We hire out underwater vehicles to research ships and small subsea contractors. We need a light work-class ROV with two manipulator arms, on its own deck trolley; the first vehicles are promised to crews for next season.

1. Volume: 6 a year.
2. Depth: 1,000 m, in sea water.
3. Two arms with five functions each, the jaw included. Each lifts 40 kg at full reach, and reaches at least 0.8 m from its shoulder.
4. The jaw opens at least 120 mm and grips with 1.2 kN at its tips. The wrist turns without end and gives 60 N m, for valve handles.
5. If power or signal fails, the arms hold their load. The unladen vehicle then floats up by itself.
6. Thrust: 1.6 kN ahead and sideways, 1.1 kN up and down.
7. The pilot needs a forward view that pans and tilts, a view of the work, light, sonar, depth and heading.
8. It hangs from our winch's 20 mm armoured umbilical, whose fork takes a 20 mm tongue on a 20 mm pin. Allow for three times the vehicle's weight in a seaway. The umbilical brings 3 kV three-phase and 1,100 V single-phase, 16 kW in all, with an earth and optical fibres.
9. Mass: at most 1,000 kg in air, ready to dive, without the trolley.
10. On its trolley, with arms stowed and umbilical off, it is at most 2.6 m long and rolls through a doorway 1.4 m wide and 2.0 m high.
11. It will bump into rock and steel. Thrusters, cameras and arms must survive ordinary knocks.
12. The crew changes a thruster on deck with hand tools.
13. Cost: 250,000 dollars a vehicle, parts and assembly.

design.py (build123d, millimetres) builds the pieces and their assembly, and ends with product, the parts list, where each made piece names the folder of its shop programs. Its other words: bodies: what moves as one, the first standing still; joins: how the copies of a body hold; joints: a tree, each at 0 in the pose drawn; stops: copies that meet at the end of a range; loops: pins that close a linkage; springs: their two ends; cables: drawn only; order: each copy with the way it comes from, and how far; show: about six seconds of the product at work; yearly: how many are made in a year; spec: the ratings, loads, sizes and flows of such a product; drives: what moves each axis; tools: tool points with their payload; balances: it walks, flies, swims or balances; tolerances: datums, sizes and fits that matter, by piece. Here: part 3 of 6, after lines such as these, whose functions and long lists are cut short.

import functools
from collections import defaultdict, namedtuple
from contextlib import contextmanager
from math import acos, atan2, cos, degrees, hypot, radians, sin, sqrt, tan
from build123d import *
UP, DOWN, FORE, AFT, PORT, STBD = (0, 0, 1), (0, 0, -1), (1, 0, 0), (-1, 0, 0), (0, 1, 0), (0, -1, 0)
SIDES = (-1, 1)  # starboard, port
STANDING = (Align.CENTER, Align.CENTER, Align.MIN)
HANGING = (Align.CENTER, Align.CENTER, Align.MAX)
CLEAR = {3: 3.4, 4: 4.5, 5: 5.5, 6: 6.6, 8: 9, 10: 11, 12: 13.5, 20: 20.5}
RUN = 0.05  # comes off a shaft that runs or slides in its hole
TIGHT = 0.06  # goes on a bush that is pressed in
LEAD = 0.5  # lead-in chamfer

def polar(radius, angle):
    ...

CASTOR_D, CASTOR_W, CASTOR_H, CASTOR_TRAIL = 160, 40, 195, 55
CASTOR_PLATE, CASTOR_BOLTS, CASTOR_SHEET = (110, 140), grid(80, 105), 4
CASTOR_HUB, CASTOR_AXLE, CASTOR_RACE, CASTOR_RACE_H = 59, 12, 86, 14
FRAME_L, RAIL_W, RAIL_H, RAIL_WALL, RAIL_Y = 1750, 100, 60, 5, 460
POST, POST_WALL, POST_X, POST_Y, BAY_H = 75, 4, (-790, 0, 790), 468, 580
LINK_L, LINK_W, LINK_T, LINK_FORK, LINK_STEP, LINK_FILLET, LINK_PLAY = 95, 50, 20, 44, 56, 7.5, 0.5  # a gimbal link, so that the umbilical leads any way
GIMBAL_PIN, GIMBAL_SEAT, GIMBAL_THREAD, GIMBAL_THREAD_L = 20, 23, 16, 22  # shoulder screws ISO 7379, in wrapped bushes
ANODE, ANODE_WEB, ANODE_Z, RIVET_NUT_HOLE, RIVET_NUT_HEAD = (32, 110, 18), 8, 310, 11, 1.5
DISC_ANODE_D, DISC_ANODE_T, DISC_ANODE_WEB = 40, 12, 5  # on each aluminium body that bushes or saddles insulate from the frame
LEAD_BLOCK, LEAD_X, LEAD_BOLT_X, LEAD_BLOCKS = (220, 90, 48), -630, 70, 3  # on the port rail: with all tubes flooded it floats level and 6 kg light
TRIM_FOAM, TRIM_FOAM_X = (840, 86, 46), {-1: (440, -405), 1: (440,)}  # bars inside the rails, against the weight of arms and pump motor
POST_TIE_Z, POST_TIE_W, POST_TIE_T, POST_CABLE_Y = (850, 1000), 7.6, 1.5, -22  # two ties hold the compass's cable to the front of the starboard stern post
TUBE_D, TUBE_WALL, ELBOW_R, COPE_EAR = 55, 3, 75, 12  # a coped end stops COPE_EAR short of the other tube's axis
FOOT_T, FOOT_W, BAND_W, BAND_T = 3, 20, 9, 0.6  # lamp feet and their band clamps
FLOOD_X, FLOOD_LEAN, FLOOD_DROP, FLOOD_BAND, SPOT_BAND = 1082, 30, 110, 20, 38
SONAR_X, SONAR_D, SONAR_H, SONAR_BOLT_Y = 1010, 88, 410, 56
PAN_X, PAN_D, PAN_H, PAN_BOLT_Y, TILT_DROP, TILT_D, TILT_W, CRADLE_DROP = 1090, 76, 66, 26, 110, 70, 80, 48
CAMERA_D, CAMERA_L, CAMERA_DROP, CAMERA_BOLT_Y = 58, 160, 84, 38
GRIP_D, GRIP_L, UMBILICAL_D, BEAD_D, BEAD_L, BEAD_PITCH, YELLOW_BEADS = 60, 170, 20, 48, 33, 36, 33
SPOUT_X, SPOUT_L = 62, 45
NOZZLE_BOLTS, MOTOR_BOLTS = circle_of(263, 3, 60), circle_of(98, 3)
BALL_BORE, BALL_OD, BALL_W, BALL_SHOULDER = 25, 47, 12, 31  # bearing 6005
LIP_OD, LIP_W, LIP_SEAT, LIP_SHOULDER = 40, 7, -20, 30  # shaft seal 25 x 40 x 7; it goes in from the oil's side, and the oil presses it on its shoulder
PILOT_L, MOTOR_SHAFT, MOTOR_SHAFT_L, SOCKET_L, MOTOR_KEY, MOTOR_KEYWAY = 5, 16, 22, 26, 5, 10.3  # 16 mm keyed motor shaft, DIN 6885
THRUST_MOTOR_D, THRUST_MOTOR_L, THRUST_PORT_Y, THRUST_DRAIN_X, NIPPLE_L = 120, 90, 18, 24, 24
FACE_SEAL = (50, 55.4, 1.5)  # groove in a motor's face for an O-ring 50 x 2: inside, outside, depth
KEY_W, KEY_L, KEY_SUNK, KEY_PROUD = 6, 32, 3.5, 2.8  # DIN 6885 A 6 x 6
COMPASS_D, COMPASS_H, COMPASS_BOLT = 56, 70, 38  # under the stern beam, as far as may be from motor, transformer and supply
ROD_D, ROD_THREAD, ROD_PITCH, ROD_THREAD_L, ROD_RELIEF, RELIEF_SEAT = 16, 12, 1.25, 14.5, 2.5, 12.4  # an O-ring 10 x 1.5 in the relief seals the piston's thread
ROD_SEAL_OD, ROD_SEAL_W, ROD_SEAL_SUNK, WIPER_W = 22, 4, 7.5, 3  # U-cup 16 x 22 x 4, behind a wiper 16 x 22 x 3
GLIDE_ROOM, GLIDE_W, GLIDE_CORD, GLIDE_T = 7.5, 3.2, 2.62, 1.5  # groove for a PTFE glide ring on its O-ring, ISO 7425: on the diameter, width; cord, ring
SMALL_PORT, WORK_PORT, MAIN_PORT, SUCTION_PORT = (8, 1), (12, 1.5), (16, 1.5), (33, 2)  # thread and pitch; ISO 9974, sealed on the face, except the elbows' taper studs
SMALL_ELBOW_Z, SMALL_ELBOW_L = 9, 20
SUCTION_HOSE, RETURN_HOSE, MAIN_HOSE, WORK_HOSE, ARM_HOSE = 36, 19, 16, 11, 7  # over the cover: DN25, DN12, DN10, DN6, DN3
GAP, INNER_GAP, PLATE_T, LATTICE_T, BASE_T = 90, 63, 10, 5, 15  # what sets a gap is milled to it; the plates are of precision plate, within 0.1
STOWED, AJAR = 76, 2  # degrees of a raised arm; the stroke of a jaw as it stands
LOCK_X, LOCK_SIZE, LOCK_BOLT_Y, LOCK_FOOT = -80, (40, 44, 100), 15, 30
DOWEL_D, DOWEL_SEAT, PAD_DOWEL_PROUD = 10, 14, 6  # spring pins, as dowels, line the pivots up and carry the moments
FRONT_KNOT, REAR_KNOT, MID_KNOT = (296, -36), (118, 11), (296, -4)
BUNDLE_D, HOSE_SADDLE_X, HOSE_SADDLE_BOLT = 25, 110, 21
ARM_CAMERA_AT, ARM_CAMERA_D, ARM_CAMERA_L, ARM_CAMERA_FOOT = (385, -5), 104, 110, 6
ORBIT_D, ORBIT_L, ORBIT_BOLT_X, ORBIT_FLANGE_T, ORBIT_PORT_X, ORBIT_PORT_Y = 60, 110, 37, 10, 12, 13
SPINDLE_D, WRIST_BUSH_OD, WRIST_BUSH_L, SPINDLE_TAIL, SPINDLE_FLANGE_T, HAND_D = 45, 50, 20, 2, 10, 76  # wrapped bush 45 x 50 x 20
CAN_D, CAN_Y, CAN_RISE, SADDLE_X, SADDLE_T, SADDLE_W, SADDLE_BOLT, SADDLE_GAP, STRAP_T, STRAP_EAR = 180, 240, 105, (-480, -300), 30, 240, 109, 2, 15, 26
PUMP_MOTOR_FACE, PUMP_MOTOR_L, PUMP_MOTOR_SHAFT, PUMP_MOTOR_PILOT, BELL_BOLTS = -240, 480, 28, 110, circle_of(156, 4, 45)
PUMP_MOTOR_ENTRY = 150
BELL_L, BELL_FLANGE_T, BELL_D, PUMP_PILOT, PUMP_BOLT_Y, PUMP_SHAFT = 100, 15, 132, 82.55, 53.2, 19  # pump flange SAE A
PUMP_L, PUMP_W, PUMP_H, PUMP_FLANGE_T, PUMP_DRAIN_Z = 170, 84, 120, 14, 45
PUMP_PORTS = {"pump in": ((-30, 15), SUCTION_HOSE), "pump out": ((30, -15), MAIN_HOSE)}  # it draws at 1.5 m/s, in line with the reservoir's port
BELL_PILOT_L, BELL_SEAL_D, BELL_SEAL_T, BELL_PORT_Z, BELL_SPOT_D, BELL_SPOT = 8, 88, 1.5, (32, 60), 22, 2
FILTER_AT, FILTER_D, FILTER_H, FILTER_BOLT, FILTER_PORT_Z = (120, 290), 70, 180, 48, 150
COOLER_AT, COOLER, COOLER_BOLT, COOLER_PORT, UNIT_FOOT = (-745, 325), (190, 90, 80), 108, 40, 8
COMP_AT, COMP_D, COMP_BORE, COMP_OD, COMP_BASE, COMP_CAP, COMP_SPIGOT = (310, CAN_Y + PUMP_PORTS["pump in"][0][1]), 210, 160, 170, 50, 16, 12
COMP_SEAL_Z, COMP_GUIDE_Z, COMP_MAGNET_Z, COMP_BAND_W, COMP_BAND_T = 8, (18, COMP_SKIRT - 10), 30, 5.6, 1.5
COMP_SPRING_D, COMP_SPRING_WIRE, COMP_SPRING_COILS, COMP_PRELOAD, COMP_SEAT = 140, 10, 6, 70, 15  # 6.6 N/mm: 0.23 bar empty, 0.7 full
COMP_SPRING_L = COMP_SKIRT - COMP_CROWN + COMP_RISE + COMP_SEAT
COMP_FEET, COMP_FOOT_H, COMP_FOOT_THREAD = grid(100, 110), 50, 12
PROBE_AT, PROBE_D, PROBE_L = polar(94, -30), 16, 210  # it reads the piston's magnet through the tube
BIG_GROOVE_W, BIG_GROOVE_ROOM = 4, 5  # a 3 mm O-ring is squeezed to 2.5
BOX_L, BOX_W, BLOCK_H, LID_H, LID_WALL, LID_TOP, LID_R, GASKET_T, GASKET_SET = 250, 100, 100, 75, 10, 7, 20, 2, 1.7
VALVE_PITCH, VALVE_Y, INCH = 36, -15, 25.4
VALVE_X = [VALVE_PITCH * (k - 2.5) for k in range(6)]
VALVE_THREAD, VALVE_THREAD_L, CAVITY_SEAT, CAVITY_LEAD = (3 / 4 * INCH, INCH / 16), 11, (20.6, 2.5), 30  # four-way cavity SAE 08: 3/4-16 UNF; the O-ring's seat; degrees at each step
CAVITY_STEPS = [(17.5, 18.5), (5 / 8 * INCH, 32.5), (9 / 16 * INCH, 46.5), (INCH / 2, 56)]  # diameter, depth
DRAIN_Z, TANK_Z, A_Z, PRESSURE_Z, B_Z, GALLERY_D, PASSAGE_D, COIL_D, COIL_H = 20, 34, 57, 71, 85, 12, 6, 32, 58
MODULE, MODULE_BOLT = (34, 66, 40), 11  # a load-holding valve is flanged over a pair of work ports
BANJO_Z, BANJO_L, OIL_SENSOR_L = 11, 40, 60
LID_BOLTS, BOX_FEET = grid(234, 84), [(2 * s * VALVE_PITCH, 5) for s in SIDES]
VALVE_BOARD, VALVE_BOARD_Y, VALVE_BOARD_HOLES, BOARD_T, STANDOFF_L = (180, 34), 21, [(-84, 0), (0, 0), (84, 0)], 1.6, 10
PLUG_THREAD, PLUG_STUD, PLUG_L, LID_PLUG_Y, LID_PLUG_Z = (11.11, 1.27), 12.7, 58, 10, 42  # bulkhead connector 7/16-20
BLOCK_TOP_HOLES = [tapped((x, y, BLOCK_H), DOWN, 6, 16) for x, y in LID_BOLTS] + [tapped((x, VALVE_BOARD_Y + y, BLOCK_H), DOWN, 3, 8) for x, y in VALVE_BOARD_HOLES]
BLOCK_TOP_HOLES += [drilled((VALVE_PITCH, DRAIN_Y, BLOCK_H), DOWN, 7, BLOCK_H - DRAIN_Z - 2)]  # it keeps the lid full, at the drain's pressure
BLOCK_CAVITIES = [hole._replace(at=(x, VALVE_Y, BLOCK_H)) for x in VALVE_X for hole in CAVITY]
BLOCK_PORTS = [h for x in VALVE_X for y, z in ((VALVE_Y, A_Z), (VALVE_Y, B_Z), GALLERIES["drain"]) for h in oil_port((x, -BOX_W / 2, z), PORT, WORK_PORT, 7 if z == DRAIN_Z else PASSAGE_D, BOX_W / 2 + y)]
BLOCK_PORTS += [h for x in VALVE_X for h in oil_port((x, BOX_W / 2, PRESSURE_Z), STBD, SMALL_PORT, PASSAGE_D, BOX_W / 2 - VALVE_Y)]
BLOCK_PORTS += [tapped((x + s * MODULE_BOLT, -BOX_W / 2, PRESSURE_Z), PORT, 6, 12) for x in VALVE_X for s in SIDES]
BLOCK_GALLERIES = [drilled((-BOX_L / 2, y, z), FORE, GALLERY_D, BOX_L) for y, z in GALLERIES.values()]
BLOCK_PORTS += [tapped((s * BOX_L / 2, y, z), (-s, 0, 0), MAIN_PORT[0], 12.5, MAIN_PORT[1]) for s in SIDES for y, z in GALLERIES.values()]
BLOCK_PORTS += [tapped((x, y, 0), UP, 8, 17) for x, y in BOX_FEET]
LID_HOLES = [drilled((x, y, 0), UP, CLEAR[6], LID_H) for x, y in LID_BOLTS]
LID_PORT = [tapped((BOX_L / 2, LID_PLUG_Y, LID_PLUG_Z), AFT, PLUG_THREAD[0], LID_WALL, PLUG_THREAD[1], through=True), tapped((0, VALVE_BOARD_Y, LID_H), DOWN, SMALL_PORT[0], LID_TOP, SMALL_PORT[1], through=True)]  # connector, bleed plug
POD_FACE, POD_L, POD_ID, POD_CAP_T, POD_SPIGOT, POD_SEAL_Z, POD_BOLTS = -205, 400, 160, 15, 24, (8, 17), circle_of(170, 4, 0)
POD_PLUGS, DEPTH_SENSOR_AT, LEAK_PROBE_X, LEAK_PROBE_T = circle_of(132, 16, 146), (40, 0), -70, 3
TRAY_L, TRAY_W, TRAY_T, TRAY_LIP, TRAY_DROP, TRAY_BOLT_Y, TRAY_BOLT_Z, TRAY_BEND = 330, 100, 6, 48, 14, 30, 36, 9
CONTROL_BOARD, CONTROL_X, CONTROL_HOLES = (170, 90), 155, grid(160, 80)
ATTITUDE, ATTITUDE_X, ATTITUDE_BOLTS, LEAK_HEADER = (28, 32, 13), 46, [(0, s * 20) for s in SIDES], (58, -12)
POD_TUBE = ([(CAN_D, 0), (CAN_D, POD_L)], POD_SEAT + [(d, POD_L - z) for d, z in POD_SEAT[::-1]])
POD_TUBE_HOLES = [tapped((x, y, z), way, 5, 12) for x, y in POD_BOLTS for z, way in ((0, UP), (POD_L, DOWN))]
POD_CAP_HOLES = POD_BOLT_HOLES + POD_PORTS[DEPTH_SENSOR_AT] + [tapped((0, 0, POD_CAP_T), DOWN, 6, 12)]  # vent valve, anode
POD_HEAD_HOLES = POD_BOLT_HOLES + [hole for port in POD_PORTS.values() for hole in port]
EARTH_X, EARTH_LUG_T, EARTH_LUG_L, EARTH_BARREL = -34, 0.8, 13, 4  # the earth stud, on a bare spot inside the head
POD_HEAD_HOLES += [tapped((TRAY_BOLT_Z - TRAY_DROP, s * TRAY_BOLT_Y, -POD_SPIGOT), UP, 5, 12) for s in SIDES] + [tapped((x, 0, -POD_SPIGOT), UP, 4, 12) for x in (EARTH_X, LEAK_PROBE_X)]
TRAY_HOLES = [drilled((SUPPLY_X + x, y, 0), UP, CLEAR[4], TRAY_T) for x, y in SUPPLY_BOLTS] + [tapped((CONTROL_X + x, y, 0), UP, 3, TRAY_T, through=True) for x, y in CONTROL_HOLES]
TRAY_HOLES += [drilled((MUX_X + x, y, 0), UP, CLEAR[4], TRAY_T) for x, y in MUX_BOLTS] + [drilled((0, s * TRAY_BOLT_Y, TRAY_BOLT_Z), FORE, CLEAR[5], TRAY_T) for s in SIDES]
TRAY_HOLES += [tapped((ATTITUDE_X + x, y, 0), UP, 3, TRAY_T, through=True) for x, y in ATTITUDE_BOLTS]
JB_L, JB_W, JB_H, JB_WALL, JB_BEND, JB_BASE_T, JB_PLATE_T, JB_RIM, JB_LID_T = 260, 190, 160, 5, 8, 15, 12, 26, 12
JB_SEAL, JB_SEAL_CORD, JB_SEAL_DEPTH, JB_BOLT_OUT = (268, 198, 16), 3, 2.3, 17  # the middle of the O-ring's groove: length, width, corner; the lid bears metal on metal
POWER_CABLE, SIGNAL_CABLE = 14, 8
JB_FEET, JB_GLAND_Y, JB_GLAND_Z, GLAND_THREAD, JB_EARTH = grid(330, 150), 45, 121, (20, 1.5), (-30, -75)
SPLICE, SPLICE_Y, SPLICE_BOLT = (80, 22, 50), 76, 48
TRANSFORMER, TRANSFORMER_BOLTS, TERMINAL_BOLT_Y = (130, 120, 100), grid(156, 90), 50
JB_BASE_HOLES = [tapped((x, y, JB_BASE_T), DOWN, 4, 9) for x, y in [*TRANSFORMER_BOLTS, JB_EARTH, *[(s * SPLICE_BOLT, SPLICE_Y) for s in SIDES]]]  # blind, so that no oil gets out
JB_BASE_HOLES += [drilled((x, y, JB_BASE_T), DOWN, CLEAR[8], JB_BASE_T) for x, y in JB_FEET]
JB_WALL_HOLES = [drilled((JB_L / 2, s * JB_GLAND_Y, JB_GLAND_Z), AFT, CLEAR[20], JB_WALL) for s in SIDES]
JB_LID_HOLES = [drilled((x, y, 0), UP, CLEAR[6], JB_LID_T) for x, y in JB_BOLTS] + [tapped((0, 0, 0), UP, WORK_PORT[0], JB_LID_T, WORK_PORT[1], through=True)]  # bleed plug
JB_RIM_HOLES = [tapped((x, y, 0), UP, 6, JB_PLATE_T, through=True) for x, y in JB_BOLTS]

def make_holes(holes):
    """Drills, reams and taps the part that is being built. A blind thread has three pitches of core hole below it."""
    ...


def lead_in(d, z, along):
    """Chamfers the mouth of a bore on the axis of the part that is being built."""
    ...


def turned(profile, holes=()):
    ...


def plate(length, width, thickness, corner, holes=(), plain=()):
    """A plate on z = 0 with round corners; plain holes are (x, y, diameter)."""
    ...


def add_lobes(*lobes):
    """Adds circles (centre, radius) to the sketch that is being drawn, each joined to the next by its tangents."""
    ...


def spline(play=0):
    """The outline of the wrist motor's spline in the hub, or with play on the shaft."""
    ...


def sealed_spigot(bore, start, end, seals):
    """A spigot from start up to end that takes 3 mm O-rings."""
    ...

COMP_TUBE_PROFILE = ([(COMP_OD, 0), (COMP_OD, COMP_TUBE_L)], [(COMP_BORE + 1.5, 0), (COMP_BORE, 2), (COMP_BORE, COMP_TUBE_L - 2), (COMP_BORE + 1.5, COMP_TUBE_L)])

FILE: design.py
def make_compensator_tube():
    return turned(COMP_TUBE_PROFILE)


def make_compensator_spring():
    return ring(COMP_SPRING_D - 2 * COMP_SPRING_WIRE, COMP_SPRING_D, COMP_SPRING_L)


# ================================================================ valve box


def make_valve_block():
    with BuildPart() as block:
        Box(BOX_L, BOX_W, BLOCK_H, align=STANDING)
        for (wide, depth), (narrow, _) in zip(CAVITY_STEPS, CAVITY_STEPS[1:]):
            with Locations(*[(x, VALVE_Y, BLOCK_H - depth) for x in VALVE_X]):
                Cone(narrow / 2 - LEAD, wide / 2, ((wide - narrow) / 2 + LEAD) / tan(radians(CAVITY_LEAD)), align=HANGING, mode=Mode.SUBTRACT)
        with Locations(*[(x, VALVE_Y, BLOCK_H) for x in VALVE_X]):
            Cylinder(CAVITY_SEAT[0] / 2, CAVITY_SEAT[1], align=HANGING, mode=Mode.SUBTRACT)
        make_holes(BLOCK_GALLERIES + BLOCK_CAVITIES + BLOCK_TOP_HOLES + BLOCK_PORTS)
    return block.part


def make_valve_lid():
    with BuildPart() as lid:
        Box(BOX_L, BOX_W, LID_H, align=STANDING)
        with BuildSketch():
            RectangleRounded(BOX_L - 2 * LID_WALL, BOX_W - 2 * LID_WALL, LID_R)
        extrude(amount=LID_H - LID_TOP, mode=Mode.SUBTRACT)
        make_holes(LID_HOLES + LID_PORT)
    return lid.part


def make_valve_gasket():
    with BuildPart() as gasket:
        with BuildSketch():
            RectangleRounded(BOX_L, BOX_W, 2)
            RectangleRounded(BOX_L - 2 * LID_WALL, BOX_W - 2 * LID_WALL, LID_R, mode=Mode.SUBTRACT)
            with Locations(*LID_BOLTS):
                Circle(CLEAR[6] / 2, mode=Mode.SUBTRACT)
        extrude(amount=GASKET_T)
    return gasket.part


def make_valve_board():
    return plate(*VALVE_BOARD, BOARD_T, 2, plain=[(x, y, 3.2) for x, y in VALVE_BOARD_HOLES])


# ================================================================ electronics housing and junction box

POD_CAP = ([*sealed_spigot(POD_ID, -POD_SPIGOT, 0, [-z for z in POD_SEAL_Z[::-1]])[:-2], (POD_ID - 2 * RUN, 0), (CAN_D, 0), (CAN_D, POD_CAP_T - LEAD), (CAN_D - 1, POD_CAP_T)], [])


def make_pod_tube():
    return turned(POD_TUBE, POD_TUBE_HOLES)


def make_pod_cap():
    return turned(POD_CAP, POD_CAP_HOLES)


def make_pod_head():
    return turned(POD_CAP, POD_HEAD_HOLES)


def make_pod_tray():
    with BuildPart() as tray:
        with BuildSketch(Plane.XZ) as section:
            Polygon((0, 0), (TRAY_L, 0), (TRAY_L, TRAY_T), (TRAY_T, TRAY_T), (TRAY_T, TRAY_LIP), (0, TRAY_LIP), align=None)
            fillet(section.vertices().sort_by_distance((TRAY_T, TRAY_T, 0))[0], TRAY_BEND)
            fillet(section.vertices().sort_by_distance((0, 0, 0))[0], TRAY_BEND + TRAY_T)
        extrude(amount=TRAY_W / 2, both=True)
        make_holes(TRAY_HOLES)
    return tray.part


def make_control_board():
    return plate(*CONTROL_BOARD, BOARD_T, 2, plain=[(x, y, 3.2) for x, y in CONTROL_HOLES])


def make_junction_base():
    return plate(JB_FEET[-1][0] * 2 + 28, JB_W + 14, JB_BASE_T, 10, JB_BASE_HOLES)


def make_junction_wall():
    with BuildPart() as wall:  # half of the way round
        with BuildSketch():
            RectangleRounded(JB_L, JB_W, JB_BEND + JB_WALL)
            RectangleRounded(JB_L - 2 * JB_WALL, JB_W - 2 * JB_WALL, JB_BEND, mode=Mode.SUBTRACT)
        extrude(amount=JB_H)
        split(bisect_by=Plane.YZ)
        make_holes(JB_WALL_HOLES)
    return wall.part


def make_junction_rim():
    length, width, corner = JB_SEAL
    with BuildPart() as rim:
        add(plate(JB_L + 2 * JB_RIM, JB_W + 2 * JB_RIM, JB_PLATE_T, JB_RIM, JB_RIM_HOLES))
        with BuildSketch():
            RectangleRounded(JB_L - 2 * JB_WALL, JB_W - 2 * JB_WALL, JB_BEND)
        extrude(amount=JB_PLATE_T, mode=Mode.SUBTRACT)
        with BuildSketch(Plane.XY.offset(JB_PLATE_T)):
            for grown, mode in ((BIG_GROOVE_W, Mode.ADD), (-BIG_GROOVE_W, Mode.SUBTRACT)):
                RectangleRounded(length + grown, width + grown, corner + grown / 2, mode=mode)
        extrude(amount=-JB_SEAL_DEPTH, mode=Mode.SUBTRACT)
    return rim.part


def make_junction_lid():
    return plate(JB_L + 2 * JB_RIM, JB_W + 2 * JB_RIM, JB_LID_T, JB_RIM, JB_LID_HOLES)


# ================================================================ bought parts


def add_round(at, along, d, length, mode=Mode.ADD):
    with Locations(Plane(at, z_dir=along)):
        Cylinder(d / 2, length, align=STANDING, mode=mode)


def add_hexagon(at, along, flats, length, mode=Mode.ADD):
    with BuildSketch(Plane(at, z_dir=along)) as hexagon:
        RegularPolygon(flats / 2, 6, major_radius=False)
    extrude(hexagon.sketch, amount=length, mode=mode)


def add_nipple(at, along, d):
    """A hose end on a unit's port: swivel nut and ferrule."""
    add_hexagon(at, along, d + 5, NIPPLE_L / 2)
    add_round(at, along, d + 2, NIPPLE_L)


def ring(bore, od, length):
    with BuildPart() as part:
        Cylinder(od / 2, length, align=STANDING)
        Hole(bore / 2)
    return part.part


CAP_HEADS = {3: (5.5, 2.5), 4: (7, 3), 5: (8.5, 4), 6: (10, 5), 8: (13, 6), 10: (16, 8), 12: (18, 10)}  # ISO 4762: head, key


def make_screw(d, length):
    head, key = CAP_HEADS[d]
    with BuildPart() as screw:
        Cylinder(head / 2, d, align=STANDING)
        Cylinder(d / 2, length, align=HANGING)
        add_hexagon((0, 0, d), DOWN, key, 0.55 * d, Mode.SUBTRACT)
    return screw.part


def make_countersunk_screw(d, length):
    with BuildPart() as screw:  # ISO 10642
        Cylinder(d / 2, length, align=HANGING)
        Cone(d / 2, 1.12 * d, 0.62 * d, align=HANGING)
        add_hexagon((0, 0, 0), DOWN, round(0.65 * d), 0.4 * d, Mode.SUBTRACT)
    return screw.part


def make_lock_nut(d):
    with BuildPart() as nut:  # ISO 7040
        add_hexagon((0, 0, 0), UP, 1.5 * d, 0.9 * d)
        Cylinder(0.7 * d, 1.2 * d, align=STANDING)
        Hole(d / 2)
    return nut.part


def make_rivet_nut():
    return turned(([(RIVET_NUT_HOLE - 0.1, -15), (RIVET_NUT_HOLE - 0.1, -RAIL_WALL - 2), (RIVET_NUT_HOLE, -RAIL_WALL - 2), (RIVET_NUT_HOLE, 0), (16, 0), (16, RIVET_NUT_HEAD)], [(8, -15), (8, -7), (9, -7), (9, RIVET_NUT_HEAD)]))  # as set; its folded collar is left off


def make_gland_nut():
    with BuildPart() as nut:
        add_hexagon((0, 0, 0), UP, 24, 4)
        Hole(GLAND_THREAD[0] / 2)
    return nut.part


def make_trim_lead():
    with BuildPart() as lead:
        add(plate(*LEAD_BLOCK, 8, plain=[(s * LEAD_BOLT_X, 0, CLEAR[8]) for s in SIDES]))
        for s in SIDES:
            add_round((s * LEAD_BOLT_X, 0, 0), UP, 18, 2, Mode.SUBTRACT)  # room for a rivet nut's head
    return lead.part


def make_trim_foam():
    with BuildPart() as bar:
        Box(*TRIM_FOAM, align=STANDING)
    return bar.part


def threaded_rod(d, length):
    with BuildPart() as rod:
        Cylinder(d / 2, length, align=HANGING)
    return rod.part


def make_spring_pin():
    with BuildPart() as pin:  # squeezed from 10.5 to the size of its hole; its coils are drawn as one wall
        Cylinder((DOWEL_D + 0.04) / 2, DOWEL_SEAT + PLATE_T, align=STANDING)
        chamfer(pin.edges().filter_by(GeomType.CIRCLE), 1)
        Hole(DOWEL_D / 4)
    return pin.part


def make_o_ring(bore, cord):
    with BuildPart() as seal:
        Torus((bore + cord) / 2, cord / 2)
    return seal.part


def make_lid_seal():
    with BuildSketch() as way:  # a round O-ring, as it lies in its groove
        RectangleRounded(*JB_SEAL)
    with BuildPart() as seal:
        with BuildSketch(Plane.XZ):
            with Locations((JB_SEAL[0] / 2, 0)):
                Circle(JB_SEAL_CORD / 2)
        sweep(path=way.wire())
    return seal.part


def make_circlip(groove_d, thickness, width, lug, gap):
    inner = groove_d / 2
    with BuildPart() as clip:
        with BuildSketch():
            with Locations((0, 0.2 * width)):
                Circle(inner + 0.8 * width)
            with Locations((0, -0.6 * inner)):
                Rectangle(gap + 2 * lug, inner + lug, align=(Align.CENTER, Align.MAX))
            Circle(inner + lug, mode=Mode.INTERSECT)
            Circle(inner, mode=Mode.SUBTRACT)
            Rectangle(gap, inner + 2 * lug, align=(Align.CENTER, Align.MAX), mode=Mode.SUBTRACT)
            with Locations(*[(s * (gap / 2 + lug / 2), -inner - lug / 2 + 0.7) for s in SIDES]):
                Circle(0.22 * lug, mode=Mode.SUBTRACT)
        extrude(amount=thickness)
    return clip.part


def make_shaft_seal():
    return turned(([(LIP_OD - 1, 0), (LIP_OD, 0.7), (LIP_OD, LIP_W)], [(28, 0), (28, 2), (BALL_BORE, 5), (28, 6.6), (30, 6.6), (30, 2), (36, 2), (36, LIP_W)]))


def make_rod_seal():
    half = ROD_SEAL_W / 2
    with BuildPart() as seal:
        add(turned(([(ROD_SEAL_OD + 0.6, -half), (ROD_SEAL_OD, 0), (ROD_SEAL_OD, half)], [(ROD_D - 0.6, -half), (ROD_D, 0), (ROD_D, half)])))
        with Locations((0, 0, -half)):
            Torus((ROD_D + ROD_SEAL_OD) / 4, 0.9, mode=Mode.SUBTRACT)
    return seal.part


def make_rod_wiper():
    return turned(([(ROD_SEAL_OD - 0.6, 0), (ROD_SEAL_OD + TIGHT, LEAD), (ROD_SEAL_OD + TIGHT, WIPER_W), (ROD_D + 3, WIPER_W), (ROD_D + 0.6, WIPER_W + 1)], [(ROD_D + 3, 0), (ROD_D + 2, WIPER_W - 1), (ROD_D - 0.3, WIPER_W + 1)]))


def glide_seal(face, floor):
    """A PTFE ring that runs on the diameter face, and the O-ring that presses it there from the groove's floor."""
    way = 1 if floor > face else -1
    back = face + 2 * way * GLIDE_T
    with BuildPart() as seal:
        Cylinder(max(face, back) / 2, GLIDE_W - 0.2)
        Hole(min(face, back) / 2)
        Torus((back + way * (GLIDE_CORD - 0.1)) / 2, GLIDE_CORD / 2)
    return seal.part


def make_piston_seal(ram):
    return glide_seal(ram.bore, ram.bore - GLIDE_ROOM)


def make_swivel_seal():
    return glide_seal(SPINDLE_D - RUN, SPINDLE_D + GLIDE_ROOM)


def wrapped_bush(bore, seat, length):
    od = seat + TIGHT
    return turned(([(od - 0.6, 0), (od, 0.8), (od, length - 0.8), (od - 0.6, length)], [(bore + 0.8, 0), (bore, 0.4), (bore, length - 0.4), (bore + 0.8, length)]))


def make_hose_saddle():
    with BuildPart() as saddle:  # the bundle runs along x
        with BuildSketch(Plane.YZ):
            Rectangle(2 * HOSE_SADDLE_BOLT + 14, 2, align=(Align.CENTER, Align.MIN))
            for d, mode in ((BUNDLE_D + 4, Mode.ADD), (BUNDLE_D, Mode.SUBTRACT)):
                Rectangle(d, BUNDLE_D / 2, align=(Align.CENTER, Align.MIN), mode=mode)
                with BuildLine():
                    arch = CenterArc((0, BUNDLE_D / 2), d / 2, 0, 180)
                    Line(arch @ 0, arch @ 1)
                make_face(mode=mode)
        extrude(amount=8, both=True)
        for s in SIDES:
            add_round((0, s * HOSE_SADDLE_BOLT, 0), UP, CLEAR[5], 2, Mode.SUBTRACT)
    return saddle.part


def make_key():
    with BuildPart() as key:
        with BuildSketch():
            SlotOverall(KEY_L, KEY_W)
        extrude(amount=KEY_W)
    return key.part


def make_earth_lug():
    with BuildPart() as lug:
        with BuildSketch():
            add_lobes(((0, 0), 4), ((EARTH_LUG_L / 2, 0), EARTH_BARREL / 2))
            Circle(2.15, mode=Mode.SUBTRACT)
        extrude(amount=EARTH_LUG_T)
        add_round((EARTH_LUG_L, 0, EARTH_BARREL / 2 + 0.1), AFT, EARTH_BARREL, EARTH_LUG_L / 2 + 1)
    return lug.part


def make_standoff():
    with BuildPart() as standoff:
        add_hexagon((0, 0, 0), UP, 5.5, STANDOFF_L)
        Cylinder(1.5, 6, align=HANGING)
        add_round((0, 0, STANDOFF_L), DOWN, 3, 6, Mode.SUBTRACT)
    return standoff.part


def make_hexagon_foot():
    with BuildPart() as foot:
        add_hexagon((0, 0, 0), UP, 17, COMP_FOOT_H)
        Cylinder(4, COMP_FOOT_THREAD, align=HANGING)
        add_round((0, 0, COMP_FOOT_H), DOWN, 8, COMP_FOOT_THREAD + 2, Mode.SUBTRACT)
    return foot.part


def piston_band(od, room):
    with BuildPart() as band:  # cut from strip
        Cylinder(od / 2, COMP_BAND_W - 0.1)
        Hole((COMP_BORE - room) / 2)
        Box(od, 3, COMP_BAND_W, align=(Align.MIN, Align.CENTER, Align.CENTER), mode=Mode.SUBTRACT)
    return band.part


def make_level_sensor():
    with BuildPart() as sensor:
        add(turned(([(8, -COMP_FOOT_THREAD), (8, 0), (PROBE_D, 0), (PROBE_D, PROBE_L - 12)], [])))
        add_hexagon((0, 0, PROBE_L), DOWN, 13, 12)
    return sensor.part


def screwed_in(d, length):
    """A unit that screws into a main port."""
    with BuildPart() as unit:
        Cylinder(MAIN_PORT[0] / 2, 10, align=HANGING)
        add_hexagon((0, 0, 0), UP, 22, 12)
        Cylinder(d / 2, length, align=STANDING)
        chamfer(unit.edges().sort_by(Axis.Z)[-1], 2)
    return unit.part


def make_fill_coupling():
    return screwed_in(16, 42)


def make_relief_valve():
    return screwed_in(20, 32)


def make_oil_sensor():
    return screwed_in(21, OIL_SENSOR_L)


def hose_end(port, hose):
    with BuildPart() as fitting:
        Cylinder(port[0] / 2, 10, align=HANGING)
        add_hexagon((0, 0, 0), UP, max(port[0], hose) + 5, NIPPLE_L / 2)
        Cylinder(hose / 2 + 1, NIPPLE_L, align=STANDING)
        Hole(0.3 * hose)
    return fitting.part


def banjo(hose):
    with BuildPart() as fitting:  # with its hollow bolt; the hose leaves along x
        Cylinder(MAIN_PORT[0] / 2, 10, align=HANGING)
        Cylinder(13, 2 * BANJO_Z, align=STANDING)
        add_hexagon((0, 0, 2 * BANJO_Z), UP, 22, 8)
        add_round((0, 0, BANJO_Z), FORE, hose + 2, BANJO_L)
        add_round((0, 0, -10), UP, 12, 2 * BANJO_Z + 6, Mode.SUBTRACT)
        add_round((0, 0, BANJO_Z), FORE, 0.6 * hose, BANJO_L, Mode.SUBTRACT)
    return fitting.part


def port_plug(port):
    with BuildPart() as plug:  # DIN 908
        Cylinder(port[0] / 2, 10, align=HANGING)
        Cylinder(port[0] / 2 + 2.5, 3, align=STANDING)
        add_hexagon((0, 0, 3), DOWN, port[0] / 2, 7, Mode.SUBTRACT)
    return plug.part


def make_small_elbow():
    with BuildPart() as elbow:
        Cylinder(SMALL_PORT[0] / 2, 6, align=HANGING)
        add_hexagon((0, 0, 0), UP, 12, SMALL_ELBOW_Z + 5)
        add_round((0, 0, SMALL_ELBOW_Z), FORE, 9, SMALL_ELBOW_L)
        add_round((0, 0, -6), UP, 3.5, SMALL_ELBOW_Z + 7.5, Mode.SUBTRACT)
        add_round((0, 0, SMALL_ELBOW_Z), FORE, 3, SMALL_ELBOW_L, Mode.SUBTRACT)
    return elbow.part


def make_connector():
    with BuildPart() as connector:  # bulkhead, with its keyed plug and locking sleeve
        Cylinder(PLUG_THREAD[0] / 2, PLUG_STUD, align=HANGING)
        add_hexagon((0, 0, 0), UP, 19, 9)
        add_round((0, 0, 9), UP, 22, PLUG_L - 27)
        Cone(9, 6, PLUG_L, align=STANDING)
    return connector.part


def make_depth_sensor():
    with BuildPart() as sensor:
        Cylinder(PLUG_THREAD[0] / 2, PLUG_STUD, align=HANGING)
        add_hexagon((0, 0, 0), UP, 17, 9)
        Cylinder(8, 24, align=STANDING)
        add_round((0, 0, 24), DOWN, 10, 2, Mode.SUBTRACT)  # diaphragm
    return sensor.part


def make_attitude_sensor():
    with BuildPart() as sensor:
        add(plate(ATTITUDE[0], 48, 2, 3, plain=[(x, y, CLEAR[3]) for x, y in ATTITUDE_BOLTS]))
        Box(*ATTITUDE, align=STANDING)
    return sensor.part


def make_compass():
    with BuildPart() as compass:
        add(plate(COMPASS_D + 4, 2 * COMPASS_BOLT + 18, UNIT_FOOT, 12, plain=[(0, s * COMPASS_BOLT, CLEAR[6]) for s in SIDES]))
        Cylinder(COMPASS_D / 2, COMPASS_H, align=STANDING)
        add_round((0, 0, COMPASS_H / 2), AFT, 20, COMPASS_D / 2 + 25)  # connector
    return compass.part


def make_vent_valve():
    with BuildPart() as valve:
        Cylinder(PLUG_THREAD[0] / 2, PLUG_STUD, align=HANGING)
        add_hexagon((0, 0, 0), UP, 19, 9)
        Cylinder(8, 16, align=STANDING)
    return valve.part


def make_leak_probe():
    return plate(10, 16, LEAK_PROBE_T, 2, plain=[(0, 0, CLEAR[4])])


def make_cable_gland(cable):
    with BuildPart() as gland:
        Cylinder(GLAND_THREAD[0] / 2, 9, align=HANGING)
        add_hexagon((0, 0, 0), UP, 26, 16)
        Cylinder(11.5, NIPPLE_L, align=STANDING)
        Hole(cable / 2)  # as its seal closes on the cable
    return gland.part


def make_guard_elbow():
    with BuildPart() as elbow:
        with BuildSketch(Plane.XZ):
            with Locations((ELBOW_R, 0)):
                Circle(TUBE_D / 2)
                Circle(TUBE_D / 2 - TUBE_WALL, mode=Mode.SUBTRACT)
        revolve(axis=Axis.Z, revolution_arc=90)
    return elbow.part


def make_anode():
    with BuildPart() as anode:
        with BuildSketch():
            SlotOverall(ANODE[1], ANODE[0], rotation=90)
        extrude(amount=ANODE[2])
        fillet(anode.edges().group_by(Axis.Z)[-1], 7)
        with Locations((0, 0, ANODE[2])):
            CounterBoreHole(CLEAR[8] / 2, 7.5, ANODE[2] - ANODE_WEB)
        add_round((0, 0, 0), UP, 18, RIVET_NUT_HEAD + 0.1, Mode.SUBTRACT)  # room for the rivet nut's head
    return anode.part


def make_disc_anode():
    with BuildPart() as anode:
        Cylinder(DISC_ANODE_D / 2, DISC_ANODE_T, align=STANDING)
        fillet(anode.edges().sort_by(Axis.Z)[-1], 6)
        with Locations((0, 0, DISC_ANODE_T)):
            CounterBoreHole(CLEAR[6] / 2, 6, DISC_ANODE_T - DISC_ANODE_WEB)
    return anode.part


def make_bead():
    with BuildPart() as bead:
        Sphere(BEAD_D / 2)
        Cylinder(BEAD_D, BEAD_L, mode=Mode.INTERSECT)
        Hole(UMBILICAL_D / 2 + 1)
    return bead.part


def make_termination():
    barrel = 0.6 * GRIP_L
    with BuildPart() as grip:  # the armour is potted in its cone; the cores leave by the spout
        with Locations(Plane((0, 0, 0), x_dir=PORT, z_dir=FORE)):
            add(turned(([(0, -GRIP_D / 2), (GRIP_D, 0, GRIP_D / 2), (GRIP_D, barrel), (36, GRIP_L)], [])))
        with Locations(*[(0, 0, s * (LINK_W + GRIP_D) / 2) for s in SIDES]):
            Box(GRIP_D, GRIP_D, GRIP_D, mode=Mode.SUBTRACT)
        Box(LINK_W + 20, 2 * GRIP_D, LINK_T + LINK_PLAY, mode=Mode.SUBTRACT)
        Hole(GIMBAL_PIN / 2)
        add_round((GRIP_L, 0, 0), AFT, UMBILICAL_D + 1, 60, Mode.SUBTRACT)
        add_round((SPOUT_X, 0, 0), STBD, 22, SPOUT_L)
    return grip.part


def make_shoulder_screw():
    with BuildPart() as screw:  # ISO 7379
        Cylinder(15, 14, align=STANDING)
        Cylinder((GIMBAL_PIN - RUN) / 2, LINK_W, align=HANGING)
        Cylinder(GIMBAL_THREAD / 2, LINK_W + GIMBAL_THREAD_L, align=HANGING)
        add_hexagon((0, 0, 14), DOWN, 10, 9, Mode.SUBTRACT)
    return screw.part


def make_castor_plate():
    with BuildPart() as top:
        with Locations((0, 0, -CASTOR_SHEET)):
            add(plate(*CASTOR_PLATE, CASTOR_SHEET, 10, plain=[(x, y, CLEAR[10]) for x, y in CASTOR_BOLTS]))
            Cone(0.46 * CASTOR_RACE, 0.36 * CASTOR_RACE, 0.45 * CASTOR_RACE_H, align=HANGING)
        floor = 2 * CASTOR_SHEET + CASTOR_RACE_H + 0.2
        Cylinder(7, floor, align=HANGING)  # king pin, riveted under the fork
        add_round((0, 0, -floor), DOWN, 20, 3.5)
    return top.part


def make_castor_fork():
    top, axle = -CASTOR_SHEET - CASTOR_RACE_H, CASTOR_D / 2 - CASTOR_H
    with BuildPart() as fork:
        with BuildSketch(Plane.XZ):
            add_lobes(((CASTOR_TRAIL, axle), 16))
            Polygon((-CASTOR_RACE / 2, top), (-CASTOR_RACE / 2, top - CASTOR_RACE_H), (CASTOR_TRAIL - 11, axle - 11), (CASTOR_TRAIL + 15, axle - 5), (CASTOR_TRAIL + 37, top - 12), (CASTOR_RACE / 2, top), align=None)
        extrude(amount=CASTOR_HUB / 2 + CASTOR_SHEET, both=True)
        with Locations((0, 0, top - CASTOR_SHEET)):
            Box(2 * CASTOR_D, CASTOR_HUB, CASTOR_H, align=HANGING, mode=Mode.SUBTRACT)
        with Locations((0, 0, top)):
            Cone(CASTOR_RACE / 2, 0.46 * CASTOR_RACE, 0.5 * CASTOR_RACE_H, align=STANDING)
            Cylinder(7.1, 3 * CASTOR_RACE_H, mode=Mode.SUBTRACT)
        with BuildSketch(Plane.XZ):  # brake pedal
            Polygon((CASTOR_TRAIL + 26, top - 9), (CASTOR_TRAIL + 26, top - 12), (CASTOR_TRAIL + 62, top - 16), (CASTOR_TRAIL + 102, top - 30), (CASTOR_TRAIL + 103, top - 27), (CASTOR_TRAIL + 63, top - 13), align=None)
        extrude(amount=CASTOR_HUB / 2 + 1, both=True)
        add_round((CASTOR_TRAIL, -CASTOR_HUB / 2, axle), PORT, CASTOR_AXLE, CASTOR_HUB)
        for s in SIDES:
            add_hexagon((CASTOR_TRAIL, s * (CASTOR_HUB / 2 + CASTOR_SHEET), axle), (0, s, 0), 19, 8)
    return fork.part


def make_castor_wheel():
    with BuildPart() as wheel:
        Cylinder(CASTOR_D / 2, CASTOR_W)
        fillet(wheel.edges().filter_by(GeomType.CIRCLE), 6)
        with Locations(*[(0, 0, s * CASTOR_W / 2) for s in SIDES]):
            Cylinder(0.35 * CASTOR_D, 0.6 * CASTOR_W, mode=Mode.SUBTRACT)
        Cylinder(13, CASTOR_HUB - 0.4)
        Hole(CASTOR_AXLE / 2 + 0.1)
    return wheel.part


def lamp_foot():
    """The section of a lamp's foot, which lies on the +x side of a guard tube."""
    with BuildSketch() as foot:
        Circle(TUBE_D / 2 + FOOT_T)
        Circle(TUBE_D / 2, mode=Mode.SUBTRACT)
        Rectangle(TUBE_D, FOOT_W, align=(Align.MIN, Align.CENTER), mode=Mode.INTERSECT)
    return foot.sketch


def make_band_clamp():
    reach = degrees(atan2(FOOT_W / 2, TUBE_D / 2))
    with BuildPart() as band:
        with BuildSketch():
            for grown, mode in ((BAND_T, Mode.ADD), (0, Mode.SUBTRACT)):
                tube, foot = TUBE_D / 2 + grown, TUBE_D / 2 + FOOT_T + grown
                leave = reach + degrees(atan2(sqrt(foot**2 - tube**2), tube))
                with BuildLine():
                    over, round_ = CenterArc((0, 0), foot, -reach, 2 * reach), CenterArc((0, 0), tube, leave, 360 - 2 * leave)
                    Line(over @ 1, round_ @ 0)
                    Line(round_ @ 1, over @ 0)
                make_face(mode=mode)
        extrude(amount=BAND_W / 2, both=True)
        with Locations((-TUBE_D / 2 - BAND_T + 0.1, 0, 0)):
            Box(BAND_T + 0.1, 8, BAND_W + 2, align=(Align.MAX, Align.CENTER, Align.CENTER))  # buckle
    return band.part


def make_cable_tie():
    half, cable = POST / 2, (POST / 2 + SIGNAL_CABLE / 2, POST_CABLE_Y)
    with BuildPart() as tie:
        with BuildSketch():
            for grown, mode in ((POST_TIE_T + 0.1, Mode.ADD), (0.1, Mode.SUBTRACT)):
                with BuildSketch(mode=mode):
                    lobes = [((-half, -half), grown), ((half, -half), grown), (cable, SIGNAL_CABLE / 2 + grown), ((half, half), grown), ((-half, half), grown)]
                    add_lobes(*lobes, lobes[0])
                    Polygon(*[centre for centre, _ in lobes], align=None)
        extrude(amount=POST_TIE_W / 2, both=True)
        with Locations((0, half + POST_TIE_T / 2, 0)):
            Box(12, 9, 13, align=(Align.CENTER, Align.MIN, Align.CENTER))  # ratchet
    return tie.part


def make_flood_lamp():
    with BuildPart() as lamp:  # it shines along z
        extrude(lamp_foot(), amount=FLOOD_BAND + 8, both=True)
        add_round((TUBE_D / 2 + 1, 0, 0), FORE, 16, FLOOD_DROP - TUBE_D / 2)
        with Locations((FLOOD_DROP, 0, 0)):
            add(turned(([(22, -75), (22, -60), (48, -50), (52, -10), (86, 20), (86, 62), (92, 62), (92, 80)], [(0, -75), (0, 76), (76, 76), (76, 80)])))
    return lamp.part


def make_spot_lamp():
    with BuildPart() as lamp:  # it shines along x, beside its tube
        extrude(lamp_foot(), amount=SPOT_BAND + 8, both=True)
        add_round((TUBE_D / 2 + 1, 0, 0), FORE, 14, 24)
        add_round((TUBE_D / 2 + 16, 0, 0), PORT, 12, 50)
        with Locations(Plane((TUBE_D / 2 + 4, 64, 0), z_dir=FORE)):
            add(turned(([(44, 0), (58, 8), (58, 56), (66, 56), (66, 76)], [(0, 0), (0, 73), (52, 73), (52, 76)])))
        add_round((TUBE_D / 2 + 24, 64, 0), DOWN, 16, 44)  # connector
    return lamp.part


def make_sonar():
    with BuildPart() as sonar:
        with BuildSketch():
            add_lobes(((0, -SONAR_BOLT_Y), 11), ((0, 0), SONAR_D / 2 + 2), ((0, SONAR_BOLT_Y), 11))
            with Locations(*[(0, s * SONAR_BOLT_Y) for s in SIDES]):
                Circle(CLEAR[8] / 2, mode=Mode.SUBTRACT)
        extrude(amount=8)
        add(turned(([(SONAR_D, 0), (SONAR_D, SONAR_H - 95), (62, SONAR_H - 85), (62, SONAR_H - 20), (22, SONAR_H, 20)], [])))
        add_round((0, 0, 40), AFT, 20, SONAR_D / 2 + 25)  # connector
    return sonar.part


def make_pan_base():
    with BuildPart() as base:
        Cylinder(PAN_D / 2, PAN_H, align=HANGING)
        add_round((0, 0, -PAN_H), UP, 30.1, 20, Mode.SUBTRACT)
        for s in SIDES:
            add_round((0, s * PAN_BOLT_Y, 0), DOWN, 8, 16, Mode.SUBTRACT)
        add_round((0, 0, -PAN_H / 2), AFT, 20, PAN_D / 2 + 25)  # connector
    return base.part


def make_pan_head():
    with BuildPart() as head:  # about the tilt axis
        add_round((0, -TILT_W / 2, 0), PORT, TILT_D, TILT_W)
        Cylinder(25, TILT_DROP - PAN_H - 0.2, align=STANDING)
        Cylinder(15, TILT_DROP - PAN_H + 19.8, align=STANDING)
        for s in SIDES:
            add_round((0, s * TILT_W / 2, 0), (0, -s, 0), 20.1, 15, Mode.SUBTRACT)
    return head.part


def make_tilt_cradle():
    with BuildPart() as cradle:
        with Locations((0, 0, -CRADLE_DROP)):
            Box(50, TILT_W + 16.4, 10, align=STANDING)
        for s in SIDES:
            with BuildSketch(Plane((0, s * (TILT_W / 2 + 0.2), 0), x_dir=FORE, z_dir=(0, s, 0))):
                Circle(25)
                Rectangle(50, CRADLE_DROP, align=(Align.CENTER, Align.MIN if s > 0 else Align.MAX))
            extrude(amount=8)
            add_round((0, s * (TILT_W / 2 + 1), 0), (0, -s, 0), 20, 15.8)
            add_round((0, s * CAMERA_BOLT_Y, -CRADLE_DROP), UP, 6, 10, Mode.SUBTRACT)
    return cradle.part


def make_pilot_camera():
    with BuildPart() as camera:
        with Locations(Plane((-CAMERA_L / 2 + 20, 0, -CAMERA_DROP), z_dir=FORE)):
            add(turned(([(20, -22), (20, 0), (CAMERA_D, 0), (CAMERA_D, CAMERA_L - 25), (CAMERA_D + 6, CAMERA_L - 25), (CAMERA_D + 6, CAMERA_L)], [(0, -22), (0, CAMERA_L - 4), (46, CAMERA_L - 4), (46, CAMERA_L)])))
        with Locations((0, 0, -CRADLE_DROP)):
            Box(30, 2 * CAMERA_BOLT_Y + 16, 10, align=HANGING)
        for s in SIDES:
            add_round((0, s * CAMERA_BOLT_Y, -CRADLE_DROP), DOWN, CLEAR[6], 10, Mode.SUBTRACT)
    return camera.part

def make_arm_camera():
    look = (*polar(1, -STOWED), 0)  # level when the arm is raised; drawn in the plane of the lattice
    with BuildPart() as camera:
        with BuildSketch():
            add_lobes((FRONT_KNOT, 9), (MID_KNOT, 9))
            with Locations(FRONT_KNOT, MID_KNOT):
                Circle(CLEAR[6] / 2, mode=Mode.SUBTRACT)
        extrude(amount=ARM_CAMERA_FOOT)
        middle = Vector(*FRONT_KNOT, 0) / 2 + Vector(*MID_KNOT, 0) / 2
        centre = Vector(*ARM_CAMERA_AT, ARM_CAMERA_D / 2 + 10)
        add_round(middle, UP, 16, centre.Z + 8)
        add_round(middle + (0, 0, centre.Z), centre - middle - (0, 0, centre.Z), 14, 0.6 * (centre - middle).length)
        with Locations(Plane(centre, z_dir=look)):
            half = ARM_CAMERA_L / 2
            add(turned(([(20, -half - 20), (20, -half), (60, -half), (ARM_CAMERA_D - 14, 15 - half), (ARM_CAMERA_D - 14, 0), (ARM_CAMERA_D, 6), (ARM_CAMERA_D, half - 3), (ARM_CAMERA_D - 6, half)], [(0, -half - 20), (0, half - 14), (56, half - 14), (76, half)])))
    return camera.part


def add_pilot():
    """At a hydraulic motor's face: the pilot that holds the bearing's outer ring, the O-ring's groove, and room for the shaft."""
    add(ring(*FACE_SEAL), mode=Mode.SUBTRACT)
    with Locations((0, 0, 0.1 - PILOT_L)):
        add(ring(38, BALL_OD - RUN, PILOT_L))
    Cylinder(MOTOR_SHAFT / 2 + RUN, 5, align=STANDING, mode=Mode.SUBTRACT)
    add_round((0, 0, 5), UP, 30.1, 25, Mode.SUBTRACT)


def make_thruster_motor_shaft():
    with BuildPart() as shaft:
        add_round((0, 0, 5.1), UP, 30, 24.8)
        add_round((0, 0, -SOCKET_L), UP, MOTOR_SHAFT - RUN, SOCKET_L + 6)
        with Locations((0, 0, 3 - SOCKET_L)):
            Box(MOTOR_KEYWAY - 0.3, MOTOR_KEY - RUN, MOTOR_SHAFT_L - 6, align=(Align.MIN, Align.CENTER, Align.MIN))
    return shaft.part


def make_wrist_motor_shaft():
    with BuildPart() as shaft:
        add_round((0, 0, 5.1), UP, 30, 24.8)
        add_round((0, 0, -1), UP, MOTOR_SHAFT - RUN, 7)
        with BuildSketch(Plane.XY.offset(-SOCKET_L)):
            Polygon(*spline(RUN), align=None)
        extrude(amount=SOCKET_L - 1)
    return shaft.part


def make_thruster_motor():
    with BuildPart() as motor:
        Cylinder(THRUST_MOTOR_D / 2, THRUST_MOTOR_L, align=STANDING)
        chamfer(motor.edges().group_by(Axis.Z)[-1], 3)
        add_pilot()
        with Locations(*[(x, y, THRUST_MOTOR_L) for x, y in MOTOR_BOLTS]):
            CounterBoreHole(CLEAR[8] / 2, 7, 9)
        for s in SIDES:
            add_nipple((0, s * THRUST_PORT_Y, THRUST_MOTOR_L), UP, WORK_HOSE)
        add_nipple((THRUST_DRAIN_X, 0, THRUST_MOTOR_L), UP, WORK_HOSE)
    return motor.part


def make_wrist_motor():
    with BuildPart() as motor:
        with BuildSketch():
            add_lobes(((-ORBIT_BOLT_X, 0), 7), ((0, 0), ORBIT_D / 2 + 0.5), ((ORBIT_BOLT_X, 0), 7))
            with Locations(*[(s * ORBIT_BOLT_X, 0) for s in SIDES]):
                Circle(CLEAR[6] / 2, mode=Mode.SUBTRACT)
        extrude(amount=ORBIT_FLANGE_T)
        Cylinder(ORBIT_D / 2, ORBIT_L, align=STANDING)
        add_pilot()
        for s in SIDES:
            add_nipple((ORBIT_PORT_X, s * ORBIT_PORT_Y, ORBIT_L), UP, ARM_HOSE)
        add_nipple((-ORBIT_PORT_X, 0, ORBIT_L), UP, ARM_HOSE)  # case drain
    return motor.part


def make_lock_valve():
    with BuildPart() as valve:
        Box(*LOCK_SIZE, align=STANDING)
        add(plate(76, LOCK_SIZE[1], 8, 4, plain=[(s * LOCK_FOOT, 0, CLEAR[6]) for s in SIDES]))
        for s in SIDES:
            add_nipple((s * 10, s * 10, LOCK_SIZE[2]), UP, ARM_HOSE)
            add_nipple((-LOCK_SIZE[0] / 2, s * LOCK_BOLT_Y, 35), AFT, ARM_HOSE)
    return valve.part


def make_pump_motor():
    with BuildPart() as motor:
        Cylinder(CAN_D / 2, PUMP_MOTOR_L, align=HANGING)
        chamfer(motor.edges().group_by(Axis.Z)[0], 12)
        Cylinder(PUMP_MOTOR_PILOT / 2, BELL_PILOT_L + 1, align=HANGING, mode=Mode.SUBTRACT)
        lead_in(PUMP_MOTOR_PILOT, 0, DOWN)
        Cylinder(PUMP_MOTOR_SHAFT / 2 + RUN, 60, align=HANGING, mode=Mode.SUBTRACT)
        for x, y in BELL_BOLTS:
            add_round((x, y, 0), DOWN, 10, 22, Mode.SUBTRACT)
        add_nipple((0, -CAN_D / 2 + 1, -PUMP_MOTOR_ENTRY), STBD, 18)  # cable entry
    return motor.part


def keyed_shaft(d, start, end, key_from):
    with BuildPart() as shaft:
        add_round((0, 0, start), UP, d, end - start)
        with Locations((0, 0, key_from)):
            Box(d / 2 + 2.5, 6, 26, align=(Align.MIN, Align.CENTER, Align.MIN))
    return shaft.part


def make_pump_motor_shaft():
    return keyed_shaft(PUMP_MOTOR_SHAFT, -59.9, 45, 17)


def make_pump_shaft():
    return keyed_shaft(PUMP_SHAFT, 55, BELL_L + 39.9, 57)


def make_coupling():
    with BuildPart() as coupling:
        add_round((0, 0, 15), UP, 65, 70)
        for d, start in ((PUMP_MOTOR_SHAFT, 15), (PUMP_SHAFT, 55)):
            add_round((0, 0, start), UP, d + RUN, 30, Mode.SUBTRACT)
            with Locations((0, 0, start)):
                Box(d / 2 + 2.8, 6 + RUN, 30, align=(Align.MIN, Align.CENTER, Align.MIN), mode=Mode.SUBTRACT)
    return coupling.part


def make_pump():
    with BuildPart() as pump:
        with BuildSketch():
            add_lobes(((0, -PUMP_BOLT_Y), 12), ((0, 0), 48), ((0, PUMP_BOLT_Y), 12))
            with Locations(*[(0, s * PUMP_BOLT_Y) for s in SIDES]):
                Circle(CLEAR[10] / 2, mode=Mode.SUBTRACT)
        extrude(amount=PUMP_FLANGE_T)
        Cylinder((PUMP_PILOT - RUN) / 2, 6, align=HANGING)
        with BuildSketch(Plane.XY.offset(PUMP_FLANGE_T)):
            RectangleRounded(PUMP_H, PUMP_W, 18)
        extrude(amount=PUMP_L - PUMP_FLANGE_T)
        with Locations((75, 0, PUMP_L - 40)):
            Box(30, 60, 50)  # pressure regulator and relief valve
        add_round((0, 0, -6), UP, PUMP_SHAFT + 2 * RUN, 46, Mode.SUBTRACT)
        for at, hose in PUMP_PORTS.values():
            add_nipple((*at, PUMP_L), UP, hose)
        add_nipple((PUMP_H / 2, 0, PUMP_DRAIN_Z), FORE, WORK_HOSE)
    return pump.part


def make_filter():
    with BuildPart() as body:
        add(plate(FILTER_D, 2 * FILTER_BOLT + 22, UNIT_FOOT, 10, plain=[(0, s * FILTER_BOLT, CLEAR[8]) for s in SIDES]))
        Cylinder(FILTER_D / 2 - 3, FILTER_H, align=STANDING)
        with Locations((0, 0, FILTER_PORT_Z)):
            Box(FILTER_D, FILTER_D, 44)
        for s in SIDES:
            add_nipple((s * FILTER_D / 2, 0, FILTER_PORT_Z), (s, 0, 0), MAIN_HOSE)
    return body.part


def make_oil_cooler():
    length, width, height = COOLER
    with BuildPart() as cooler:  # a stack of plates, with the sea between them
        add(plate(2 * COOLER_BOLT + 22, width, UNIT_FOOT, 10, plain=[(s * COOLER_BOLT, 0, CLEAR[8]) for s in SIDES]))
        with Locations(*[(0, 0, z) for z in range(height, UNIT_FOOT, -9)]):
            Box(length, width, 4, align=HANGING)
        for s in SIDES:
            add_round((s * COOLER_PORT, 0, 0), UP, 34, height)
            add_nipple((s * COOLER_PORT, 0, height), UP, RETURN_HOSE)
    return cooler.part


def make_valve():
    nose = []  # a land for each step, with a waist between; the seals on the lands are left off
    for (_, start), (d, _) in reversed([*zip(CAVITY_STEPS, CAVITY_STEPS[1:])]):
        nose += [(10, -start - 7), (d - RUN, -start - 7), (d - RUN, -start - 1), (10, -start - 1)]
    return turned(([*nose, (10, -VALVE_THREAD_L), (VALVE_THREAD[0], -VALVE_THREAD_L), (VALVE_THREAD[0], 0), (27, 0), (27, 8), (COIL_D, 8), (COIL_D, COIL_H - 6), (16, COIL_H - 6), (16, COIL_H)], []))


def valve_module():
    with BuildPart() as module:  # its face, with two O-rings, lies on z = 0
        add(plate(*MODULE, 2, plain=[(s * MODULE_BOLT, 0, CLEAR[6]) for s in SIDES]))
        for z, along in zip((A_Z, B_Z), (0.27, 0.73)):
            add_nipple((0, z - PRESSURE_Z, MODULE[2]), UP, ARM_HOSE)
            add_hexagon((0, MODULE[1] / 2, along * MODULE[2]), PORT, 15, 24)  # a cartridge's cap
    return module.part


def cased(size, bolts, d, depth):
    """A unit in a plain case, with tapped holes in its base."""
    with BuildPart() as unit:
        Box(*size, align=STANDING)
        for x, y in bolts:
            add_round((x, y, 0), UP, d, depth, Mode.SUBTRACT)
    return unit.part


def make_transformer():
    length, width, height = TRANSFORMER
    with BuildPart() as transformer:
        add(plate(length + 44, width - 10, 3, 4, plain=[(x, y, CLEAR[4]) for x, y in TRANSFORMER_BOLTS]))
        Box(length, width / 2, height, align=STANDING)  # core
        with BuildSketch(Plane.XY.offset(18)):
            RectangleRounded(length - 40, width, 18)
        extrude(amount=height - 36)  # windings
        for s in SIDES:
            add_round((s * TERMINAL_BOLT_Y, 0, height), DOWN, 4, 10, Mode.SUBTRACT)
    return transformer.part


def make_terminal_rail():
    with BuildPart() as rail:
        add(plate(2 * TERMINAL_BOLT_Y + 16, 30, 3, 2, plain=[(s * TERMINAL_BOLT_Y, 0, CLEAR[4]) for s in SIDES]))
        with GridLocations(13, 0, 6, 1):
            Box(12, 26, 28, align=STANDING)
    return rail.part


def make_splice_box():
    with BuildPart() as box:
        add(plate(2 * SPLICE_BOLT + 14, SPLICE[1], 3, 2, plain=[(s * SPLICE_BOLT, 0, CLEAR[4]) for s in SIDES]))
        Box(*SPLICE, align=STANDING)
    return box.part


# ================================================================ where every copy goes, on which body, and in which order
# Screws and tie rods go in with medium thread lock, which also keeps the sea out from between stainless steel and aluminium.

places, bodies, steps = defaultdict(list), defaultdict(list, frame=[]), [[]]
joins, joints, stops, loops, drives, tools, springs, cables = [], [], [], [], [], [], [], []


def facing(at, z, x=None):
    return Plane(origin=at, x_dir=x, z_dir=z).location


class Site:
    """A place in the product, and the body that it lies on."""

    def __init__(self, place=Location(), body="frame"):
        self.place, self.body = place, body

    def __call__(self, move=Location(), body=None):
        return Site(self.place * move, body or self.body)

    def at(self, x=0, y=0, z=0):
        return [round(v, 4) for v in (self.place * Pos(x, y, z)).position]

    def way(self, along):
        return [round(v, 6) for v in (self.place * Pos(*along)).position - self.place.position]

    def step(self, names, way, travel):
        """A list of moves in place of a way is a path, from the copies' place outward."""
        move = {"path": [self.way(leg) for leg in way]} if isinstance(way, list) else {"in_place": way} if isinstance(way, str) else {"from": self.way(way), "travel": travel}
        steps[-1].append({"put": names, **move})

    def put(self, piece, *spots, way=UP, travel=120):
        """Puts copies in one step; with way None, in the step before. Gives their names."""
        names = []
        for spot in spots or [Location()]:
            places[piece].append(self.place * spot)
            names.append(f"{piece}-{len(places[piece])}")
        bodies[self.body] += names
        steps[-1][-1]["put"].extend(names) if way is None else self.step(list(names), way, travel)
        return names if len(names) > 1 else names[0]

    def screw(self, d, length, points, way, piece="Screw", brought=()):
        """Screws whose heads bear at the points and face that way; inside the frame they are brought in by further moves."""
        return self.put(f"{piece} M{d}x{length}", *[facing(p, way) for p in points], way=[tuple(Vector(way) * (length + 2)), *brought] if brought else way, travel=length + 2)

    @contextmanager
    def group(self, name, way=UP, travel=300):
        steps.append([])
        yield
        inner = steps.pop()
        steps[-1].append({"group": name, "steps": inner})
        self.step([f"@{name}"], way, travel)

    def joint(self, name, on, kind="hinge", axis=UP, **more):
        joints.append({"name": name, "type": kind, "on": on.body, "moves": self.body, "at": self.at(), "axis": self.way(axis), **more})

    def end(self, at, along):
        """A point of a cable."""
        return [self.body, self.at(*at), self.way(along)]


def join(how, one, others):
    joins.extend([one, other, how] for other in ([others] if isinstance(others, str) else others))


def drive(joint, by, rated, peak, speed, brake=True):
    drives.append({"joint": joint, "by": by, "rated": rated, "peak": peak, "speed": speed, "brake": brake})


def put_disc_anode(site):
    """It lies on a patch that is masked for anodising."""
    site.put("Disc anode", travel=15)
    site.screw(6, 14, [(0, 0, DISC_ANODE_WEB)], UP)


vehicle = Site()
ends = {}  # where hoses and cables are made fast
